**Hand-over after the customer visit: bare frame for a 10-inch FPV quadcopter**

The customer is a small drone-frame workshop selling through hobby dealers. Long-range pilots buy the frame bare and fit their own motors and electronics. Volume is 500 a year. The workshop stocks no carbon-fibre laminate, and its printers can't run rubbery filament.

**Size and load**
- Four 10-inch (254 mm) propellers, at least 15 mm between tips, no more than 750 mm over everything.
- Bare frame up to 400 g. Ready to fly 2.5 kg, including a battery weighing 15 N.
- Each motor pulls up to 35 N. At that pull it should rise no more than 3 mm, or the flight controller will struggle.
- A hard landing puts 75 N upward on the tail.
- Outdoor use: damp, dust, constant vibration.

**What it must take**
- Motors with four M3 threads, on a 19 mm circle or at the corners of a 19 mm square.
- A board stack on 30.5 mm square M3 centres, 20 mm tall.
- A video transmitter on 30.5 mm (M3), 25.5 mm or 20 mm (M2) square centres.
- A camera 19 mm wide with M2 side screws, tilting 0 to 40 degrees.
- A GPS module, 25 x 25 x 8 mm, with open sky above it.
- A video antenna on a two-hole SMA flange, holes 12.2 mm apart, and a receiver T antenna with 3 mm arms.
- 20 mm battery straps. Batteries vary, so the pilot must be able to shift them for balance.

**Battery connection**
We supply a fixed XT90 male plug, body 21 x 10.4 x 21.5 mm. It takes two 12 AWG leads and must stay put when the battery is pulled off with 45 N.

**Repair**
Crashes usually wreck the structure under one motor. The pilot must be able to renew that at the field with no more than two hex keys, leaving the other three motors in place.

---

**What the numbers ask for**

Four motors at 35 N give 140 N. On a 2.5 kg craft (24.5 N) that is 5.7 times its weight, so the 15 N battery presses on its tray with about 85 N. The other cases are 35 N upward at each motor, 75 N upward at the tail and 45 N on the plug.

x is forward, y is left, and the origin lies amid the motors.

**Design decisions**

1. **An X that is wider than it is long.** The motors stand on a 420 mm diagonal, 320 mm apart sideways and 272 mm fore and aft. The smallest tip gap is 272 - 254 = 18 mm, and the span over the propellers is 420 + 254 = 674 mm. A square X on the same diagonal puts each motor only 148.5 mm from the centre line, and the rear tips then pass within 1 mm of the battery tray's tail corners. The wide X leaves over 11 mm there.

2. **Four loose arms in a clamp.** A one-piece X is simple, but one crash scraps all of it. Here each arm root lies between a bottom and a middle plate, with two M3 screws through it. Neighbouring roots stand 0.04 mm apart and form a ring, so they stop each other from swinging. One arm shape, turned over, serves both hands.

3. **The bottom plate is the long one.** It runs from tail to nose, and the arms lie on it. If the middle plate carried the rear deck, that deck would be 9.5 mm higher. The plug's base is 24.5 mm above the deck and its solder cups take 6 mm, which leaves 18.5 mm for the leads to turn forward. The higher deck would leave 9 mm.

4. **Arms 7 mm thick, in carbon-epoxy sheet.** An arm stands free for about 144 mm beyond the clamp and is 16 to 18 mm wide.
   - Stress at the outer screw hole, with about 15 mm of width left: 35 x 152 / (15 x 7² / 6) = 43 MPa. Carbon-epoxy sheet bears over 300 MPa, enough even if the hole trebles the stress.
   - Rise at the motor in phenolic laminate, taking 7 GPa: 35 x 144³ / (3 x 7000 x 486) = 10 mm, before the clamp gives at all. The target is 3 mm.
   - Phenolic arms would need about 10.5 mm of thickness, which adds roughly 80 g and takes most or all of what the mass limit leaves.
   - Carbon-epoxy sheet has about 50 GPa along the arm, and 7 mm of it rises 35 x 144³ / (3 x 50,000 x 486) = 1.4 mm. The four arms are therefore cut from such sheet, bought in at a higher price and about 20 g heavier in all. That leaves 1.6 mm for the give of the clamp, so the rise must be measured there. Until then this frame is for fitting out and not for flight.

5. **The clamp works as a sandwich.** The bottom plate is 3 mm thick and the middle plate 2.5 mm, with their mid-planes 9.75 mm apart. The two front motors bend the frame with 2 x 35 x 136 = 9,520 N mm, or 976 N of pull in the bottom plate. Between its windows 66 mm² remain at the centre, so the stress is 15 MPa.
   - At 1.2 N m an M3 screw pulls with about 1.2 / (0.2 x 0.003) = 2,000 N. Two screws give 800 N of friction on each face of a root, at a coefficient of 0.2. Carrying the arm's bending as shear takes 35 x 152 / 7 = 760 N. That is 5% over on a guessed coefficient, so the grip isn't shown: measure it before release, and fit larger outer screws if it slips, since the boards need the inner ones at M3.
   - Eight press nuts in the middle plate take the screws from below, so no spanner is needed.

6. **The inner clamp screws carry the boards.** They sit on the 30.5 mm square and are 40 mm long, so 26 mm stands above each nut. This saves four screws and their holes. The price is that changing an arm also frees one corner of the stack.

7. **Six posts, 42 mm long.** They leave 32.5 mm over the middle plate and 5 mm over the ends of the stack screws. Posts of 30 mm would leave the plug's leads 6.5 mm under their cups. Each post is 5 mm aluminium 6061-T6, and an M3 x 8 screw through a 3 mm plate engages 5 mm of thread.

8. **The top plate is the battery tray.** Between the main posts, 97 mm apart, the strap slots leave 39 mm of width, which sees up to 85 x 35.5 x 61.5 / 97 / 58.5 = 33 MPa. With the battery slid back over the 77.5 mm rear span, where the strap slots leave 34 mm of width, it is 85 x 77.5 / 4 / 51 = 32 MPa. Four pairs of slots along its length let the battery move for balance.

9. **Camera plates without screws of their own.** Two 2 mm plates stand 19.2 mm apart. Their tabs enter the top and bottom plates, which trap them. The camera's M2 screws clamp the tilt and draw the tabs inward, which takes up the play. A 19 mm square body needs 13.4 mm round its pivot and has 20 mm or more above and below.

10. **One printed tail holder for plug, GPS and antennas.** It slides down the rear posts and is trapped under the top plate. The GPS lies in a face that slopes 23 degrees. Its heel reaches 11 mm below the deck, so it lands before the rear of the plates.
    - The plug is held by square keys in its two finger recesses. One key is on the pocket wall and the other on a loose keeper, backed by the rear posts. At 45 N the keys bear 45 / (2 x 0.7 x 12.8) = 2.5 MPa. Friction or glue alone would be hard to trust after many pulls.

**Making it, 500 a year**

- Arms and plates: routed, the arms from 7 mm carbon-epoxy sheet and the plates from 3, 2.5 and 2 mm phenolic sheet. The workshop stocks no carbon sheet and has yet to agree to buy it. A router leaves round inside corners, so tabs and their openings have relief cuts. Edges near leads and straps are broken.
- Posts: turned from 5 mm bar, tapped at both ends, anodised black.
- Holder and keeper: filament-printed in PETG. The holder's hollows would need a costly mould, which 500 a year won't repay.
- Bought: M3 screws, KF2-M3 press nuts, the XT90 plug.
- No wiring is supplied. The buyer's battery leads run under the plug, between the post sleeves and forward over the rear deck.

**Putting it together**

1. Press the eight nuts into the middle plate.
2. Lay the arms on the bottom plate, root against root, and the middle plate on top.
3. Start the outer screws (M3 x 14), then the stack screws. Tighten crosswise to 1.2 N m, with removable threadlocker here and on every later screw.
4. Screw the posts on from below, to 0.8 N m.
5. Ream the holder's post bores to 5 mm. Lower the plug in 1 mm forward of its place and push it back onto its key. Do the same with the keeper.
6. Slide the holder down the rear posts and stand the camera plates in their openings.
7. Fit the top plate with six countersunk screws.

To change an arm, take the buyer's board nut off its stack screw, draw the arm's two screws, ease the others and pull the arm outward.

**Check against the brief**

No frame may be sold until the rise at its motors and the grip of its clamp have been measured, and the tray's fatigue and the tail landing worked out.

- Tip gap, 15 mm: met, 18 mm.
- Span, 750 mm: met, 674 mm.
- Mass, 400 g: to be weighed. The estimate is 320 to 370 g with carbon-epoxy arms, and its upper end leaves only 30 g.
- Motor rise, 3 mm: to be tested. The arm alone rises 1.4 mm, and the clamp, whose phenolic plates give as well, may add no more than 1.6 mm.
- Battery load: not shown. The tray's 33 MPa is about a third of what breaks phenolic sheet, but the slots' corners raise it and each full throttle repeats it, so fatigue must be worked out before release. The tray sags about 2 mm between its posts. A battery far back also bends the 3 mm rear deck; its stress and sag are to be worked out and tested. The six top screws are countersunk and lie flush in the 3 mm plate. Domed heads would stand 1.65 mm proud of the tray, where they could dent a wide battery's lithium cells and start a fire.
- Tail landing, 75 N: to be tested. The heel's sole runs from 40 to 56 mm behind the posts, PETG is less forgiving than a rubbery plastic, and the knock also bends the rear deck and the tray. The deck alone would see 75 x 107 / 53 = 150 MPa and break, so the tray's share has to be calculated before any sale.
- Unplugging, 45 N: met on pressure, 2.5 MPa (PETG yields near 45). Measure the recesses on the plug that is bought.
- Two 12 AWG leads: met: each is about 4.5 mm thick, and the tunnel under the plug is 23 mm wide. The buyer has to take off the top plate and lift the holder to solder them.
- Motor, stack, transmitter and SMA hole patterns: met, with slots from the 19 mm circle to the 19 mm square, squares of 30.5, 25.5 and 20 mm, and 12.2 mm pitch.
- Board height, 20 mm: met, with 26 mm of screw above the nuts.
- Camera: width and tilt met; the view past the nose is to be tested with the lens.
- GPS: met, 24.6 mm between crush ribs for a 25 mm module, with nothing of the frame above it.
- T antenna: met. Its 3 mm arms pass freely through a 3.4 mm slit, since lips of stiff PETG are too short and thick to spring open for them. The buyer's 2.5 mm cable tie goes through a hole in each lip and round the heel, and holds the arms in from below.
- Straps, 20 mm: met at three pairs, missed at the fourth. The foremost slots narrow from 24.5 to 13 mm, so a strap bunches there; their outer sides must grow past 20 mm.
- Field repair: open. Hex keys of 2 and 2.5 mm fit, but the buyer's nuts over the boards must come off by hand and yet hold in flight. Locking thumb nuts must be specified, and keys that slip at 1.2 N m.
- Vibration and damp: to be tested. Nut heads press the laminate at 2,000 / 10.3 = 194 MPa, so the clamp may lose tension; the nuts then need wider heads. Blackened steel rusts, so screws and nuts need a better coating. Dust: met, as the frame has no moving parts.
- At rest the frame sits on the heel and two front stack-screw heads, about 1.6 degrees nose down. Those heads will wear, sockets and all, so the bottom plate needs feet.

design.py (build123d, millimetres) builds the pieces and their assembly, and ends with product, the parts list, where each made piece names the folder of its shop programs. Its other words: bodies: what moves as one, the first standing still; joins: how the copies of a body hold; order: each copy with the way it comes from, and how far; carries: the load of its use; yearly: how many are made in a year; spec: the ratings, loads, sizes and flows of such a product.

FILE: design.py
"""10-inch FPV quadcopter frame: +x is the nose, +y the left side, the origin lies amid the four motor axes."""
import math

from build123d import *


# ---- Layout
MOTOR_DIAGONAL = 420
MOTOR_SPAN = 320  # from side to side
ARM_REACH = MOTOR_DIAGONAL / 2
ARM_ANGLE = math.degrees(math.asin(MOTOR_SPAN / MOTOR_DIAGONAL))  # from the centre line
MOTOR_THRUST = 35  # N, a 31 series motor with a 10-inch propeller on 6S

BOTTOM_T = 3
ARM_T = 7
MIDDLE_T = 2.5
TOP_T = 3
CAMERA_T = 2
CORNER_R = 1.5

POST_D = 5
POST_L = 42
POST_THREAD_L = 8  # at each end of a core hole that runs through
POST_CHAMFER = 0.3
REAR_POST = (-126, 16)
MAIN_POST = (48.5, 21.5)  # mirrored fore and aft

TAIL_DROP = 11  # the holder's heel, below the deck
Z_DECK = TAIL_DROP
Z_BOTTOM = Z_DECK - BOTTOM_T
Z_MIDDLE = Z_DECK + ARM_T
Z_BAY = Z_MIDDLE + MIDDLE_T
Z_TOP = Z_DECK + POST_L

# ---- Fasteners: M3 throughout; the eight screws of the arm clamp take 1.2 N m, those of the posts 0.8
M3, M3_PITCH = 3, 0.5
M3_CLEAR, M2_CLEAR = 3.2, 2.2
M3_CORE = M3 - M3_PITCH
BUTTON_HEAD = (5.2, 1.65, 2)  # ISO 7380-2: across the dome, high, key
BUTTON_FLANGE = (6.9, 0.7)
SUNK_HEAD = (6, 1.86, 2)  # ISO 10642: across, high, key; its 90 degree cone lies flush in the battery tray
CAP_HEAD = (5.5, 3, 2.5)  # across, high, key
NUT_D, NUT_H = 5.56, 1.5
NUT_SEAT_D, NUT_SHANK_L = 4.22, 1.53  # its knurled shank cuts its way into this seat
POST_SCREW_L = 8
ARM_SCREW_L = BOTTOM_T + ARM_T + MIDDLE_T + NUT_H  # ends flush with its nut
STACK_SCREW_L = 40
ARM_SCREW = (38.5, 43)
STACK = 30.5

# ---- Arm: the root in the frame's axes, the pad about the motor axis
WAIST = (15, 31)  # corner between the clamp's side and an arm
CROTCH = (21.5, 5.5)  # corner between the clamp's end and an arm
ROOT_GAP = 0.04  # between neighbouring roots, which stop each other from swinging
ROOT_CORNER_X = 18.5  # where the shank meets the clamp's side
ROOT_BUTT_W = 5
ROOT_INSIDE = [(10.5, 25.5, 2.5), (10.5, 12.5, 4), (CROTCH[0] - ROOT_BUTT_W, 6.5, 2.5)]
ROOT_WINDOW = [(27.5, 3), (27.5, -8.5), (51, -5), (51, -0.8)]  # along the arm, between its two screws; the bottom plate repeats it
ROOT_WINDOW_R = 1.8
ARM_W = 16  # at the neck; the shank widens toward the clamp
PAD_ANGLE = 53  # from the centre line
# Corners are (x, y) or (x, y, radius)
PAD_SIDE = [(-20.5, ARM_W / 2, 3), (-10.5, 16, 4), (0.5, 13.5, 12), (11, 15.7, 6)]
PAD_TIP = (38.5, 0, 3)
# Standard M3 face of 28 to 32 series motors: four threads on a 19 mm bolt circle.
# The holes are drawn out to slots from that circle to a 19 mm square, and so take both
MOTOR_PCD = 19
MOTOR_SQUARE = 19
MOTOR_SLOT_W = 3.4  # standard M3 clearance
SHAFT_HOLE_D = 11.5
PAD_WINDOW = [(12, 0, 1.8), (17.5, 5.3, 1.8), (27, 0, 1.8)]

# ---- Plates: the corners of the left half, from tail to nose
NOSE_X = 108.5
NOSE_HALF_W = 21.5
NOSE = [(NOSE_X, NOSE_HALF_W), (NOSE_X, 13), (100.5, 8.5)]

MIDDLE_LOBE = [(*WAIST, 2), (32, 51, 3), (41.5, 51.5, 3), (47, 45.5, 3), (47, 37, 3), (*CROTCH, 2)]

DECK_HALF_W = 26.5
DECK_WAIST = 20
DECK = [(-135.5, 17.5), (-131, 22.5), (-115, 24), (-111.5, DECK_HALF_W), (-104, DECK_HALF_W), (-98, DECK_WAIST),
        (-75, DECK_WAIST), (-67.5, DECK_HALF_W), (-47.5, DECK_HALF_W, 4)]
BOTTOM_LOBE = [(*WAIST, 2), (31.5, 51.5, 3), (41, 52.5, 3), (47.5, 46, 3)]
CAMERA_FLOOR = [(47.5, 37, 3), (39, DECK_HALF_W, 4), (58.5, DECK_HALF_W), (64.5, NOSE_HALF_W)]
DECK_HOLES_X = -85
DECK_HOLES = [(STACK, M3_CLEAR), (25.5, M2_CLEAR), (20, M2_CLEAR)]
TIE_SLOT = (72.5, 15.5)
TIE_SLOT_SIZE = (6, 3)
# Windows are cut right through, clear of every screw seat: (from x, to x, from y, to y)
WINDOW_R = 2.5
BOTTOM_WINDOWS = [(-131, -116, -10, 10), (-9.5, 9.5, -25.5, -15), (-9.5, 9.5, -9.5, 9.5), (-9.5, 9.5, 15, 25.5), (23, 37, -9.5, 9.5)]

TOP_TAIL_X = -143.5
TOP_HALF_W = 26
EAR_HALF_W = 30
TOP_SIDE = [(TOP_TAIL_X, 21, 2.5), (-72.5, 23.5), (-65.5, EAR_HALF_W), (-35.5, EAR_HALF_W), (-31, TOP_HALF_W),
            (31, TOP_HALF_W), (35.5, EAR_HALF_W), (53.5, EAR_HALF_W), (61, NOSE_HALF_W)]
SLOT_R = 1
STRAP_SLOTS = [  # inner side: y, from x, to x; then the outer side
    ((9.5, -109, -62.5), (15.5, -103, -68.5)),
    ((6, -32.5, -5.5), (12.5, -40, -13)),
    ((6, 8, 34.5), (12.5, 15, 41.5)),
    ((10.5, 58.5, 83), (15.5, 63.5, 76.5)),
]

# ---- Camera cage
CAMERA_W = 19  # standard 19 mm micro camera with M2 side screws
CAGE_W = CAMERA_W + 0.2
CAMERA_PIVOT = (100.5, 20)  # x, and height over the deck
CAMERA_BACK_X = 82.5
CAMERA_FRONT = [(NOSE_X, 0, 0), (116, 17, 4), (116, 23, 4), (107, POST_L, 0)]
TAB_X = (87, 95.5)  # set back, clear of the nose's notch
TAB_W = 5
TAB_H = 2.5
TAB_PLAY = 0.15  # a slip fit both ways, so that the top plate lifts off by hand
TAB_LEAD = 0.4
RELIEF_D = 1.6  # at the inside corners of tabs and their openings
RELIEF_OFFSET = 0.5  # from the corner to the drill, each way

# ---- Battery plug: standard XT90 male
PLUG_X = -136.5
PLUG_W, PLUG_T, PLUG_H = 21, 10.4, 21.5
PLUG_KEY = 3  # the bevels that key its polarity
PLUG_WALL = 0.8
PLUG_MOUTH_DEPTH = 12
PLUG_PROUD = 1  # over the top plate
PLUG_PLAY = 0.5  # each side, in the top plate's notch
PIN_PITCH = 11
PIN_D = 4.5
PIN_SLIT = 0.5
PIN_SUNK = 0.3
GRIP_W, GRIP_H, GRIP_DEPTH = 13, 6, 0.8  # the finger recess in each broad face
GRIP_FROM = 2.5
CUP_D, CUP_L = 6, 6  # solder cups for the buyer's leads
Z_PLUG = Z_TOP + TOP_T + PLUG_PROUD - PLUG_H
PLUG_BASE = (PLUG_X - REAR_POST[0], Z_PLUG - Z_DECK)  # from the deck between the rear posts

# ---- Tail holder, about the point of the deck between the rear posts
SLEEVE_R = 4.5
SLEEVE_H = 35.5
SLEEVE_PRESS = 0.04  # the sleeves grip their posts, and an upright bore prints a further tenth small
BLOCK_BACK = [(-19.5, 16), (-17, 19.5)]
SHOULDER_HALF_W = 13
SHOULDER_FRONT_X = -3
LEAD_IN = 0.5  # at the post bores, the plug pocket and the keeper
POCKET_PLAY = 0.2  # round the plug and its keeper
LEDGE = 1.5  # the plug stands on it
TUNNEL_W = 23  # for battery, GPS and antenna leads
HOLDER_WALL = 2.2  # round the hollows, which open downward
# Square-edged keys fill both finger recesses of the plug: one on the pocket's back wall, one on a keeper.
# The keeper lies between the plug and the rear posts, under the top plate
KEY_PLAY = 0.1
KEY_SHIFT = GRIP_DEPTH + POCKET_PLAY  # plug and keeper go in so far forward, and are then pushed back onto the keys
KEEPER_BACK_X = PLUG_BASE[0] + PLUG_T / 2
KEEPER_T = -POST_D / 2 - KEEPER_BACK_X
KEEPER_HALF_W = REAR_POST[1] + 1
TAIL_W = 35
TAIL_SLOPE = 23
TAIL_TIP = (-60.5, 11.7)  # where the sloping face starts
HEEL_X = -40
TAIL_UNDERSIDE = [(-56, 2.5, 4), (-60, -4.5, 4), (-57, -TAIL_DROP, 2), (HEEL_X, -TAIL_DROP, 1), (-31, 0, 3)]
# The receiver's T antenna goes up through the slit. Its 3 mm arms lie in two lips, its hub lies in the room
# between them, and its lead leaves that room forward. A 2.5 mm cable tie, on edge, runs through both lips
# under the arms and round the heel.
T_BORE = (-50.5, -5.5)
T_BORE_D = 7.5
T_SLIT = 3.4
T_EYE_D, T_LIP_T = 3.6, 4
T_TIE_HOLE = (1.8, 3)  # wide, high
T_TIE_Z = -9.4
T_ROOM_W = 14
# These run along the sloping face and square to it
GPS_FROM = 4.5
GPS_L, GPS_W, GPS_DEPTH = 26, 25.5, 10
GPS_MODULE = (25, 8)  # standard 25 x 25 patch module: side, height
GPS_PINCH = 0.2  # by two crush ribs on each side
GPS_RIB_R, GPS_RIB_PITCH = 1, 14
GPS_FLOOR_TO = 27.5  # the floor stops short, and the module's lead drops through
UNDERCUT_FROM = 12
SIDE_SLOT = (26, -14.4)
SIDE_SLOT_SIZE = (13, 3.2)
SEAT_H = 4
SEAT_TOP_W = 22
SEAT_SHELF = 3.5
SEAT_CHANNEL_W = 7
SEAT_HOLES_AT = 38
SEAT_HOLE_PITCH, SEAT_HOLE_D = 12.2, 2.6
SEAT_R, SEAT_CROWN_R = 1, 6
SMA_D = 6.5  # standard SMA hole

# ---- Set down, the frame rests on the holder's heel and the heads of the front stack screws
REST_X = REAR_POST[0] + HEEL_X
REST_ANGLE = math.degrees(math.atan((Z_BOTTOM - CAP_HEAD[1]) / (STACK / 2 + CAP_HEAD[0] / 2 - REST_X)))
REST = Pos(REST_X, 0, 0) * Rot(0, REST_ANGLE, 0) * Pos(-REST_X, 0, 0)

ON_BASE = (Align.CENTER, Align.CENTER, Align.MIN)
FROM_BACK = (Align.MIN, Align.CENTER, Align.MIN)
UNDER_TOP = (Align.CENTER, Align.CENTER, Align.MAX)
OVER = (180, 0, 0)  # the turn that points a piece's z down


def both_sides(x, y):
    return [(x, y), (x, -y)]


def four_corners(x, y):
    return both_sides(x, y) + both_sides(-x, y)


def with_right_half(corners):
    """A whole outline from its left half."""
    return corners + [(x, -y, *r) for x, y, *r in reversed(corners) if y]


def aft(corners):
    """The same corners, mirrored to the rear."""
    return [(-x, y, *r) for x, y, *r in reversed(corners)]


def turned(corners, angle, to=(0, 0)):
    """Corners turned about their origin, which then goes to the given point."""
    c, s = math.cos(math.radians(angle)), math.sin(math.radians(angle))
    return [(to[0] + x * c - y * s, to[1] + x * s + y * c, *r) for x, y, *r in corners]


def rounded(corners, radius=CORNER_R):
    """A face through the corners, each rounded by its own radius or else by the given one."""
    with BuildSketch(mode=Mode.PRIVATE) as sketch:
        points = [corner[:2] for corner in corners]
        clockwise = sum(a[0] * b[1] - a[1] * b[0] for a, b in zip(points, points[1:] + points[:1])) < 0
        Polygon(*(points[::-1] if clockwise else points), align=None)
        for x, y, *own in corners:
            r = own[0] if own else radius
            if r:
                fillet(sketch.vertices().sort_by_distance((x, y, 0))[0], r)
    return sketch.sketch


def patches(boxes):
    """Round-cornered rectangles for windows."""
    with BuildSketch(mode=Mode.PRIVATE) as sketch:
        for x0, x1, y0, y1 in boxes:
            with Locations(((x0 + x1) / 2, (y0 + y1) / 2)):
                RectangleRounded(x1 - x0, y1 - y0, WINDOW_R)
    return sketch.sketch


def plug_corners(grow=0):
    """The plug's keyed section, its long side along y, from the front left corner round by the rear."""
    t, w = PLUG_T / 2 + grow, PLUG_W / 2 + grow
    key = PLUG_KEY + grow * math.tan(math.radians(22.5))
    return [(t, w), (-t, w), (-t, key - w), (key - t, -w), (t - key, -w), (t, key - w)]


def plug_outline(grow=0):
    return rounded(plug_corners(grow), 0)


MOTORS = [turned([(ARM_REACH, 0)], angle)[0] for angle in (ARM_ANGLE, -ARM_ANGLE, 180 + ARM_ANGLE, 180 - ARM_ANGLE)]
POSTS = both_sides(*REAR_POST) + four_corners(*MAIN_POST)
ARM_SCREWS = four_corners(*ARM_SCREW)
STACK_SCREWS = four_corners(STACK / 2, STACK / 2)
TAB_OPENING = (TAB_W + TAB_PLAY, CAMERA_T + TAB_PLAY)
TABS = [spot for x in TAB_X for spot in both_sides(x, (CAGE_W + TAB_OPENING[1]) / 2)]  # the play lies outboard
KEY = (GRIP_DEPTH - KEY_PLAY, GRIP_W - 2 * KEY_PLAY, GRIP_H - 2 * KEY_PLAY)  # deep, wide, high
TAB_RELIEFS = [(x + dx, POST_L / 2 + dy) for x in TAB_X
               for dx, dy in four_corners(TAB_W / 2 + RELIEF_OFFSET, POST_L / 2 + RELIEF_OFFSET)]


def tab_openings(spots):
    """Openings for the camera plates' tabs. The cutter runs out past the long sides, so that both ends bear in full."""
    length, width = TAB_OPENING
    with BuildSketch(mode=Mode.PRIVATE) as sketch:
        with Locations(*spots):
            Rectangle(length, width)
            with GridLocations(length - RELIEF_D, 0, 2, 1):
                SlotCenterToCenter(width, RELIEF_D, rotation=90)
    return sketch.sketch


def camera_plate_outline():
    with BuildSketch(mode=Mode.PRIVATE) as sketch:
        add(rounded([(CAMERA_BACK_X, POST_L), (CAMERA_BACK_X, 0), *CAMERA_FRONT], 0))
        with Locations(*[(x, POST_L / 2) for x in TAB_X]):
            RectangleRounded(TAB_W, POST_L + 2 * TAB_H, TAB_LEAD)
    return sketch.sketch


def make_arm():
    """Along +x from the frame's centre. Turned over, it serves on the other hand. Two screws pass through each root, and the four roots butt in a ring."""
    butt = ROOT_GAP / 2
    root = [(ROOT_CORNER_X, WAIST[1], 2), (butt, WAIST[1], 0), (butt, WAIST[1] - ROOT_BUTT_W, 0), *ROOT_INSIDE,
            (CROTCH[0] - ROOT_BUTT_W, butt, 0), (CROTCH[0], butt, 0), (*CROTCH, 2)]
    pad_twist = PAD_ANGLE - ARM_ANGLE
    pad = turned(with_right_half(PAD_SIDE + [PAD_TIP]), pad_twist, (ARM_REACH, 0))
    slot_from, slot_to = MOTOR_PCD / 2, MOTOR_SQUARE / math.sqrt(2)
    with BuildPart() as arm:
        extrude(rounded(turned(root, -ARM_ANGLE) + pad[::-1]), ARM_T)
        extrude(rounded(turned(with_right_half(PAD_WINDOW), pad_twist, (ARM_REACH, 0))), ARM_T, mode=Mode.SUBTRACT)
        with BuildSketch():
            with Locations(Location((ARM_REACH, 0, 0), pad_twist)):
                Circle(SHAFT_HOLE_D / 2)
                with PolarLocations((slot_from + slot_to) / 2, 4, 45):
                    SlotCenterToCenter(slot_to - slot_from, MOTOR_SLOT_W)
            add(rounded(ROOT_WINDOW, ROOT_WINDOW_R))
        extrude(amount=ARM_T, mode=Mode.SUBTRACT)
        with Locations(*turned([STACK_SCREWS[0], ARM_SCREW], -ARM_ANGLE)):
            Hole(M3_CLEAR / 2)
    return arm.part


def make_bottom_plate():
    """Rear deck, lower jaw of the arm clamp and camera floor in one."""
    with BuildPart() as plate:
        extrude(rounded(with_right_half(DECK + aft(BOTTOM_LOBE) + BOTTOM_LOBE + CAMERA_FLOOR + NOSE)), BOTTOM_T)
        extrude(tab_openings(TABS), BOTTOM_T, mode=Mode.SUBTRACT)
        with BuildSketch():
            add(rounded(turned(ROOT_WINDOW, ARM_ANGLE), ROOT_WINDOW_R))
            mirror(about=Plane.XZ)
            mirror(about=Plane.YZ)
            add(patches(BOTTOM_WINDOWS))
            with Locations(*both_sides(*TIE_SLOT)):
                SlotOverall(*TIE_SLOT_SIZE)
        extrude(amount=BOTTOM_T, mode=Mode.SUBTRACT)
        with Locations(*POSTS, *ARM_SCREWS, *STACK_SCREWS):
            Hole(M3_CLEAR / 2)
        for square, hole_d in DECK_HOLES:
            with Locations((DECK_HOLES_X, 0)), GridLocations(square, square, 2, 2):
                Hole(hole_d / 2)
    return plate.part


def make_middle_plate():
    """Upper jaw of the arm clamp; it carries the eight press nuts."""
    with BuildPart() as plate:
        extrude(rounded(with_right_half(aft(MIDDLE_LOBE) + MIDDLE_LOBE)), MIDDLE_T)
        with Locations(*ARM_SCREWS, *STACK_SCREWS):
            Hole(NUT_SEAT_D / 2)
    return plate.part


def make_top_plate():
    """Battery tray, with eight strap slots and a notch that follows the plug's keyed section."""
    front_left, _, (bevel_x, bevel_y), *right_end = turned(plug_corners(PLUG_PLAY), 0, (PLUG_X, 0))
    notch = [(TOP_TAIL_X, bevel_y + bevel_x - TOP_TAIL_X, SLOT_R), *right_end, front_left, (TOP_TAIL_X, front_left[1])]
    with BuildPart() as plate:
        extrude(rounded(notch + with_right_half(TOP_SIDE + NOSE)), TOP_T)
        for (y0, x0, x1), (y1, x2, x3) in STRAP_SLOTS:
            for side in (1, -1):
                slot = rounded([(x0, side * y0), (x1, side * y0), (x3, side * y1), (x2, side * y1)], SLOT_R)
                extrude(slot, TOP_T, mode=Mode.SUBTRACT)
        extrude(tab_openings(TABS), TOP_T, mode=Mode.SUBTRACT)
        with Locations(*POSTS):
            Hole(M3_CLEAR / 2)
        with Locations(*[(x, y, TOP_T) for x, y in POSTS]):
            Cone(M3 / 2, M3 / 2 + SUNK_HEAD[1], SUNK_HEAD[1], align=UNDER_TOP, mode=Mode.SUBTRACT)
    return plate.part


def make_camera_plate():
    """Lying flat: x as in the frame, y up from the deck. Its tabs stand in the bottom and the top plate, which trap it.
    The camera's own M2 screw passes through the pivot hole, clamps the tilt, and draws the tabs against the inner sides of their openings."""
    with BuildPart() as plate:
        extrude(camera_plate_outline(), CAMERA_T)
        with Locations(*TAB_RELIEFS):
            Hole(RELIEF_D / 2)
        with Locations(CAMERA_PIVOT):
            Hole(M2_CLEAR / 2)
    return plate.part


def make_post():
    """Tapped M3 at both ends."""
    with BuildPart() as post:
        Cylinder(POST_D / 2, POST_L, align=ON_BASE)
        chamfer(post.edges().filter_by(GeomType.CIRCLE), POST_CHAMFER)
        Hole(M3_CORE / 2)
        with Locations((0, 0, 0), (0, 0, POST_L - POST_THREAD_L)):
            Cylinder(M3 / 2, POST_THREAD_L, align=ON_BASE, mode=Mode.SUBTRACT)
    return post.part


def make_tail_holder():
    """Pushed down the rear posts; holds the battery plug, the GPS module and both antennas."""
    post_y, back_x = REAR_POST[1], BLOCK_BACK[0][0]
    plug_x, plug_z = PLUG_BASE
    run = (back_x - TAIL_TIP[0]) / math.cos(math.radians(TAIL_SLOPE))
    gps_to = GPS_FROM + GPS_L
    slope = Plane(origin=(TAIL_TIP[0], 0, TAIL_TIP[1])).rotated((0, -TAIL_SLOPE, 0))
    plan = rounded(with_right_half(BLOCK_BACK + [(SLEEVE_R, post_y + SLEEVE_R, SLEEVE_R)]), 0)

    def on_slope(*corners):
        return turned(corners, TAIL_SLOPE, TAIL_TIP)

    with BuildPart() as holder:
        # block, with sloping shoulders round the plug
        extrude(plan, POST_L)
        with BuildSketch(Plane.YZ):
            for side in (1, -1):
                edge = side * (SHOULDER_HALF_W + POST_L - SLEEVE_H)
                add(rounded([(side * SHOULDER_HALF_W, POST_L), (edge, SLEEVE_H), (2 * edge, SLEEVE_H), (2 * edge, POST_L)], 0))
        extrude(amount=back_x, both=True, mode=Mode.SUBTRACT)
        with Locations((SHOULDER_FRONT_X, 0, SLEEVE_H)):
            Box(2 * SLEEVE_R, 2 * TAIL_W, POST_L, align=FROM_BACK, mode=Mode.SUBTRACT)
        # tail
        with BuildSketch(Plane.XZ):
            add(rounded([(*TAIL_TIP, 2.5), *TAIL_UNDERSIDE, (back_x + HOLDER_WALL, 0, 0), *on_slope((run + HOLDER_WALL, 0, 0))]))
            with Locations(T_BORE):
                Circle(T_EYE_D / 2, mode=Mode.SUBTRACT)
                Rectangle(T_SLIT, TAIL_DROP, align=(Align.CENTER, Align.MAX), mode=Mode.SUBTRACT)
            with Locations(*on_slope(SIDE_SLOT)):
                SlotOverall(*SIDE_SLOT_SIZE, rotation=TAIL_SLOPE, mode=Mode.SUBTRACT)
        extrude(amount=TAIL_W / 2, both=True)
        # T antenna: the bore from each side as far as its lip, and the room for hub and lead
        for side in (1, -1):
            with BuildSketch(Plane.XZ.offset(side * (T_ROOM_W / 2 + T_LIP_T))), Locations(T_BORE):
                Circle(T_BORE_D / 2)
            extrude(amount=side * TAIL_W / 2, mode=Mode.SUBTRACT)
        with Locations((T_BORE[0] - T_BORE_D / 2, 0, -TAIL_DROP)):
            Box(HEEL_X - T_BORE[0] + T_BORE_D / 2, T_ROOM_W, TAIL_DROP + T_BORE[1] + T_BORE_D / 2, align=FROM_BACK, mode=Mode.SUBTRACT)
        with Locations((TAIL_TIP[0], 0, T_TIE_Z)), GridLocations(0, T_ROOM_W + T_LIP_T, 1, 2):
            Box(HEEL_X - TAIL_TIP[0], *T_TIE_HOLE, align=FROM_BACK, mode=Mode.SUBTRACT)
        # antenna seat: two cheeks that carry the SMA flange, with a channel for its lead between them
        with BuildSketch(Plane(slope.from_local_coords((gps_to, 0, 0)), slope.y_dir, slope.x_dir)):
            for side in (1, -1):
                cheek = [(SEAT_CHANNEL_W, 0, 0), (TAIL_W, 0, 0), (SEAT_TOP_W, SEAT_H, SEAT_CROWN_R), (SEAT_CHANNEL_W, SEAT_H, SEAT_R)]
                add(rounded([(side * width / 2, height, r) for width, height, r in cheek]))
        extrude(amount=run - gps_to + SEAT_H / 2)
        with Locations(slope * Pos(SEAT_HOLES_AT, 0, SEAT_H)):
            Hole(SMA_D / 2, SEAT_H + SEAT_SHELF)
            with GridLocations(0, SEAT_HOLE_PITCH, 1, 2):
                Hole(SEAT_HOLE_D / 2, SEAT_H + SEAT_SHELF)
        # GPS pocket with its crush ribs, and the room for its lead under the seat
        with BuildSketch(slope):
            add(rounded(with_right_half([(GPS_FROM, GPS_W / 2, 2), (gps_to, GPS_W / 2, 0)])))
        extrude(amount=-GPS_DEPTH, mode=Mode.SUBTRACT)
        rib_y = GPS_MODULE[0] / 2 - GPS_PINCH + GPS_RIB_R
        with Locations(slope * Pos(GPS_FROM + GPS_L / 2, 0, -GPS_DEPTH)), GridLocations(GPS_RIB_PITCH, 2 * rib_y, 2, 2):
            Cylinder(GPS_RIB_R, GPS_MODULE[1], align=ON_BASE)
            with Locations((0, 0, GPS_MODULE[1])):
                Cone(GPS_RIB_R, 0, GPS_DEPTH - GPS_MODULE[1], align=ON_BASE)
        under_floor = -GPS_DEPTH - HOLDER_WALL
        shelf_end = SEAT_HOLES_AT + SMA_D / 2 + LEAD_IN
        roof = on_slope((UNDERCUT_FROM, under_floor), (GPS_FLOOR_TO, under_floor), (GPS_FLOOR_TO, -GPS_DEPTH), (gps_to, -GPS_DEPTH),
                        (gps_to, -SEAT_SHELF), (shelf_end, -SEAT_SHELF))
        with BuildSketch(Plane.XZ):
            add(rounded(roof + [(back_x, roof[-1][1]), (back_x, -TAIL_DROP), (roof[0][0], -TAIL_DROP)], 0))
        extrude(amount=TAIL_W / 2 - HOLDER_WALL, both=True, mode=Mode.SUBTRACT)
        # the block's hollow: full width under the plug's seat, and a well on each side of it
        inside_x, inside_y = BLOCK_BACK[1][0], BLOCK_BACK[1][1] - HOLDER_WALL
        well_y = PLUG_W / 2 + POCKET_PLAY + HOLDER_WALL
        hollow = [(back_x, TUNNEL_W / 2), (inside_x, TUNNEL_W / 2), (inside_x, inside_y, HOLDER_WALL), (-SLEEVE_R, inside_y),
                  (-SLEEVE_R, TUNNEL_W / 2, SLEEVE_R), (SLEEVE_R, TUNNEL_W / 2)]
        extrude(rounded(with_right_half(hollow), 0), plug_z - HOLDER_WALL, mode=Mode.SUBTRACT)
        well_x = inside_x + HOLDER_WALL
        with Locations((well_x, 0, 0)), GridLocations(0, inside_y + well_y, 1, 2):
            Box(KEEPER_BACK_X - HOLDER_WALL - well_x, inside_y - well_y, SLEEVE_H - HOLDER_WALL, align=FROM_BACK, mode=Mode.SUBTRACT)
        # plug pocket, which runs forward into the keeper's slot; a web ties the sleeves in front of it
        slot_l = KEEPER_T + KEY_SHIFT
        with BuildSketch(Plane.XY.offset(plug_z)):
            with Locations((plug_x + POCKET_PLAY, 0)):
                add(plug_outline(POCKET_PLAY))
                Rectangle(PLUG_T / 2, PLUG_W + 2 * POCKET_PLAY, align=FROM_BACK[:2])
            with Locations((KEEPER_BACK_X, 0)):
                Rectangle(slot_l, 2 * (KEEPER_HALF_W + POCKET_PLAY), align=FROM_BACK[:2])
        extrude(amount=PLUG_H, mode=Mode.SUBTRACT)
        rim = holder.faces().sort_by(Axis.Z)[-1].edges()
        chamfer([e for e in rim if back_x + LEAD_IN < e.center().X < KEEPER_BACK_X - LEAD_IN and abs(e.center().Y) < well_y - LEAD_IN], LEAD_IN)
        with Locations((KEEPER_BACK_X + slot_l + HOLDER_WALL, 0, 0)):
            Box(SLEEVE_R, TUNNEL_W, POST_L, align=FROM_BACK, mode=Mode.SUBTRACT)
        with Locations((plug_x - PLUG_T / 2, 0, plug_z + GRIP_FROM + KEY_PLAY)):
            Box(*KEY, align=FROM_BACK)
        with Locations((plug_x + KEY_SHIFT / 2, 0, plug_z)):
            Box(PLUG_T - 2 * LEDGE + KEY_SHIFT, PLUG_W - 2 * LEDGE, HOLDER_WALL, align=UNDER_TOP, mode=Mode.SUBTRACT)
        # post bores
        bore_r = (POST_D - SLEEVE_PRESS) / 2
        with Locations(*both_sides(0, post_y)):
            Hole(bore_r)
            Cone(bore_r + LEAD_IN, bore_r, LEAD_IN, align=ON_BASE, mode=Mode.SUBTRACT)
    return holder.part


def make_plug_keeper():
    """Lying on the face that the posts bear on, y up from the plug's base. It fills the holder's shoulders up to the top plate."""
    height = POST_L - PLUG_BASE[1]
    side = [(KEEPER_HALF_W, 0), (KEEPER_HALF_W, height - KEEPER_HALF_W + SHOULDER_HALF_W), (SHOULDER_HALF_W, height)]
    key_depth, *key_face = KEY
    with BuildPart() as keeper:
        extrude(rounded(side + aft(side), 0), KEEPER_T)
        chamfer(keeper.edges().group_by(Axis.Y)[0].sort_by(Axis.Z)[0], LEAD_IN)
        with Locations((0, GRIP_FROM + GRIP_H / 2, KEEPER_T)):
            Box(*key_face, key_depth, align=ON_BASE)
    return keeper.part


def make_plug_housing():
    with BuildPart() as housing:
        extrude(plug_outline(), PLUG_H)
        with BuildSketch(Plane.XY.offset(PLUG_H)):
            add(plug_outline(-PLUG_WALL))
        extrude(amount=-PLUG_MOUTH_DEPTH, mode=Mode.SUBTRACT)
        with GridLocations(0, PIN_PITCH, 1, 2):
            Hole(PIN_D / 2)
        with Locations((0, 0, GRIP_FROM)), GridLocations(PLUG_T - GRIP_DEPTH, 0, 2, 1):
            Box(GRIP_DEPTH, GRIP_W, GRIP_H, align=ON_BASE, mode=Mode.SUBTRACT)
    return housing.part


def make_plug_pin():
    tip = PLUG_H - PIN_SUNK
    with BuildPart() as pin:
        Cylinder(PIN_D / 2, tip, align=ON_BASE)
        fillet(pin.edges().sort_by(Axis.Z)[-1], PIN_D / 6)
        Cylinder(CUP_D / 2, CUP_L, align=UNDER_TOP)
        with Locations((0, 0, -CUP_L)):
            Cylinder(PIN_D / 2, CUP_L - 1, align=ON_BASE, mode=Mode.SUBTRACT)
        with Locations((0, 0, tip)):
            Hole(PIN_D / 5, PLUG_MOUTH_DEPTH * 2 / 3)
            with PolarLocations(0, 2, 0, 180):
                Box(PIN_D, PIN_SLIT, PLUG_MOUTH_DEPTH * 2 / 3, align=UNDER_TOP, mode=Mode.SUBTRACT)
    return pin.part


def make_button_screw(length):
    (dome_d, head_h, key), (flange_d, flange_h) = BUTTON_HEAD, BUTTON_FLANGE
    r, lead = M3 / 2, 0.6 * M3_PITCH
    with BuildPart() as screw:
        with BuildSketch(Plane.XZ):
            with BuildLine():
                Polyline((0.65 * key, head_h), (0, head_h), (0, -length), (r - lead, -length), (r, lead - length),
                         (r, 0), (flange_d / 2, 0), (flange_d / 2, flange_h), (dome_d / 2, flange_h))
                RadiusArc((0.65 * key, head_h), (dome_d / 2, flange_h), 0.6 * dome_d)
            make_face()
        revolve(axis=Axis.Z)
        with BuildSketch(Plane.XY.offset(head_h)):
            RegularPolygon(key / 2, 6, major_radius=False)
        extrude(amount=-0.6 * head_h, mode=Mode.SUBTRACT)
    return screw.part


def make_sunk_screw(length):
    """Its length counts from the top of the head."""
    head_d, head_h, key = SUNK_HEAD
    r, lead = M3 / 2, 0.6 * M3_PITCH
    with BuildPart() as screw:
        with BuildSketch(Plane.XZ):
            with BuildLine():
                Polyline((0, 0), (0, -length), (r - lead, -length), (r, lead - length), (r, -head_h),
                         (head_d / 2, head_d / 2 - r - head_h), (head_d / 2, 0), close=True)
            make_face()
        revolve(axis=Axis.Z)
        with BuildSketch(Plane.XY):
            RegularPolygon(key / 2, 6, major_radius=False)
        extrude(amount=-0.6 * head_h, mode=Mode.SUBTRACT)
    return screw.part


def make_stack_screw():
    head_d, head_h, key = CAP_HEAD
    with BuildPart() as screw:
        Cylinder(head_d / 2, head_h, align=ON_BASE)
        Cylinder(M3 / 2, STACK_SCREW_L, align=UNDER_TOP)
        ends = screw.edges().group_by(Axis.Z)
        chamfer(ends[0] + ends[-1], 0.3)
        with BuildSketch(Plane.XY.offset(head_h)):
            RegularPolygon(key / 2, 6, major_radius=False)
        extrude(amount=-0.55 * head_h, mode=Mode.SUBTRACT)
    return screw.part


def make_press_nut():
    with BuildPart() as nut:
        Cylinder(NUT_D / 2, NUT_H, align=ON_BASE)
        Cylinder(NUT_SEAT_D / 2, NUT_SHANK_L, align=UNDER_TOP)
        Hole(M3 / 2)
    return nut.part


if __name__ == "__main__":
    arm, post = make_arm(), make_post()
    camera_plate, plug_pin, press_nut = make_camera_plate(), make_plug_pin(), make_press_nut()
    post_screw, top_screw = make_button_screw(POST_SCREW_L), make_sunk_screw(POST_SCREW_L)
    arm_screw, stack_screw = make_button_screw(ARM_SCREW_L), make_stack_screw()
    keeper_place = Plane((REAR_POST[0] - POST_D / 2, 0, Z_PLUG), x_dir=(0, -1, 0), z_dir=(-1, 0, 0))
    assembly = Compound(children=[
        REST * Location((0, 0, Z_BOTTOM)) * make_bottom_plate(),  # Bottom plate-1
        REST * Location((0, 0, Z_DECK), (0, 0, ARM_ANGLE)) * arm,  # Arm-1
        REST * Location((0, 0, Z_MIDDLE), (180, 0, ARM_ANGLE)) * arm,  # Arm-2
        REST * Location((0, 0, Z_DECK), (0, 0, 180 + ARM_ANGLE)) * arm,  # Arm-3
        REST * Location((0, 0, Z_MIDDLE), (180, 0, 180 + ARM_ANGLE)) * arm,  # Arm-4
        REST * Location((0, 0, Z_MIDDLE)) * make_middle_plate(),  # Middle plate-1
        *[REST * Location((x, y, Z_BAY)) * press_nut for x, y in ARM_SCREWS + STACK_SCREWS],  # Press nut
        *[REST * Location((x, y, Z_BOTTOM), OVER) * arm_screw for x, y in ARM_SCREWS],  # Arm screw
        *[REST * Location((x, y, Z_BOTTOM), OVER) * stack_screw for x, y in STACK_SCREWS],  # Stack screw
        *[REST * Location((x, y, Z_DECK)) * post for x, y in POSTS],  # Post
        *[REST * Location((x, y, Z_BOTTOM), OVER) * post_screw for x, y in POSTS],  # Bottom screw
        REST * Location((REAR_POST[0], 0, Z_DECK)) * make_tail_holder(),  # Tail holder-1
        REST * Location((PLUG_X, 0, Z_PLUG)) * make_plug_housing(),  # Plug housing-1
        *[REST * Location((x, y, Z_PLUG)) * plug_pin for x, y in both_sides(PLUG_X, PIN_PITCH / 2)],  # Plug pin
        REST * Location(keeper_place) * make_plug_keeper(),  # Plug keeper-1
        REST * Location((0, CAGE_W / 2 + CAMERA_T, Z_DECK), (90, 0, 0)) * camera_plate,  # Camera plate-1
        REST * Location((0, -CAGE_W / 2, Z_DECK), (90, 0, 0)) * camera_plate,  # Camera plate-2
        REST * Location((0, 0, Z_TOP)) * make_top_plate(),  # Top plate-1
        *[REST * Location((x, y, Z_TOP + TOP_T)) * top_screw for x, y in POSTS],  # Top screw
    ])


def copies(name, count):
    return [f"{name}-{n}" for n in range(1, count + 1)]


def m3_part(name, male, start, end):
    """A bought black steel part with an M3 thread along its z."""
    thread = {"male": male, "d": M3, "pitch": M3_PITCH, "from": [0, 0, start], "to": [0, 0, end]}
    return {"bought": name, "material": "alloy steel 42CrMo4" if male else "mild steel S235", "finish": "blackened steel", "threads": [thread]}


def button_screw(length):
    return m3_part(f"flanged button head socket screw M3 x {length:g}", True, 0, -length)


UP, NOSEWARD = list(Plane(REST).z_dir), list(Plane(REST).x_dir)
DOWN = [-v for v in UP]
OFF_THE_KEYS = [[KEY_SHIFT * v for v in NOSEWARD], [(PLUG_H + CUP_L) * v for v in UP]]
CARBON = {"material": "carbon fibre laminate", "finish": "#26282d plastic"}
PHENOLIC = {"material": "phenolic laminate", "finish": "#26282d plastic"}
PRINTED = {"material": "PETG", "finish": "black plastic"}
PLUG = "XT90 male battery plug 500 V 45 A"

product = {
    "name": "10-inch FPV quadcopter frame",
    "yearly": 500,
    "pieces": {
        "Arm": {"folder": "arm", **CARBON},
        "Bottom plate": {"folder": "bottom_plate", **PHENOLIC},
        "Middle plate": {"folder": "middle_plate", **PHENOLIC},
        "Top plate": {"folder": "top_plate", **PHENOLIC},
        "Camera plate": {"folder": "camera_plate", **PHENOLIC},
        "Post": {"folder": "post", "material": "aluminium 6061-T6", "finish": "black anodised"},
        "Tail holder": {"folder": "tail_holder", **PRINTED},
        "Plug keeper": {"folder": "plug_keeper", **PRINTED},
        "Plug housing": {"bought": PLUG, "material": "PA6", "finish": "black plastic", "grams": 3},
        "Plug pin": {"bought": PLUG, "material": "brass C360", "finish": "gold", "grams": 2.5},
        "Press nut": m3_part("knurled broaching nut KF2-M3", False, NUT_H, -NUT_SHANK_L),
        # Every screw is locked against vibration with removable threadlocker, which no join names
        "Arm screw": button_screw(ARM_SCREW_L),
        "Stack screw": m3_part(f"fully threaded socket cap screw M3 x {STACK_SCREW_L}", True, 0, -STACK_SCREW_L),
        "Bottom screw": button_screw(POST_SCREW_L),
        "Top screw": m3_part(f"countersunk socket screw M3 x {POST_SCREW_L}", True, -SUNK_HEAD[1], -POST_SCREW_L),
    },
    # Sold bare: the motors, boards and leads are the buyer's, so there is no joint, drive or cable.
    "bodies": {"frame": ["Bottom plate-1"]},
    "joins": [
        *[[nut, "Middle plate-1", "press"] for nut in copies("Press nut", 8)],
        *[["Tail holder-1", rear_post, "press"] for rear_post in copies("Post", 2)],
        *[[pin, "Plug housing-1", "press"] for pin in copies("Plug pin", 2)],
    ],
    "order": [
        {"put": ["Bottom plate-1"]},
        *[{"put": [arm_copy], "from": UP, "travel": 15} for arm_copy in copies("Arm", 4)],
        {"group": "clamp", "steps": [
            {"put": ["Middle plate-1"]},
            {"put": copies("Press nut", 8), "from": UP, "travel": 10}]},
        {"put": ["@clamp"], "from": UP, "travel": 15},
        {"put": copies("Arm screw", 4), "from": DOWN, "travel": ARM_SCREW_L + 5},
        {"put": copies("Stack screw", 4), "from": DOWN, "travel": STACK_SCREW_L + 5},
        {"put": copies("Post", 6), "from": UP, "travel": 45},
        {"put": copies("Bottom screw", 6), "from": DOWN, "travel": POST_SCREW_L + 5},
        {"group": "tail", "steps": [
            {"put": ["Tail holder-1"]},
            {"put": ["Plug housing-1", *copies("Plug pin", 2)], "path": OFF_THE_KEYS},
            {"put": ["Plug keeper-1"], "path": OFF_THE_KEYS}]},
        {"put": ["@tail"], "from": UP, "travel": 60},
        {"put": copies("Camera plate", 2), "from": UP, "travel": 50},
        {"put": ["Top plate-1"], "from": UP, "travel": 90},
        {"put": copies("Top screw", 6), "from": UP, "travel": 105},
    ],
    "carries": [{"on": ["Top plate-1"], "newtons": 15}],  # a 6S battery
    "spec": {
        "grams": 370,
        "mates": [["Arm-1", f"PCD {MOTOR_PCD}"], ["Arm-1", f"holes {MOTOR_SQUARE}"], ["Middle plate-1", f"holes {STACK}"],
                  *[["Bottom plate-1", f"holes {square}"] for square, _ in DECK_HOLES]],
        "loads": [{"on": arm_copy, "newtons": MOTOR_THRUST, "way": UP, "at": list((REST * Pos(x, y, Z_MIDDLE)).position)}
                  for arm_copy, (x, y) in zip(copies("Arm", 4), MOTORS)] + [
            {"on": "Top plate-1", "newtons": 85, "way": DOWN, "at": list((REST * Pos(0, 0, Z_TOP + TOP_T)).position)},  # the battery at full thrust
            {"on": "Tail holder-1", "newtons": 75, "way": UP, "at": [REST_X, 0, 0]},  # landing on the heel
            {"on": "Plug housing-1", "newtons": 45, "way": UP}],  # unplugging the battery
    },
}
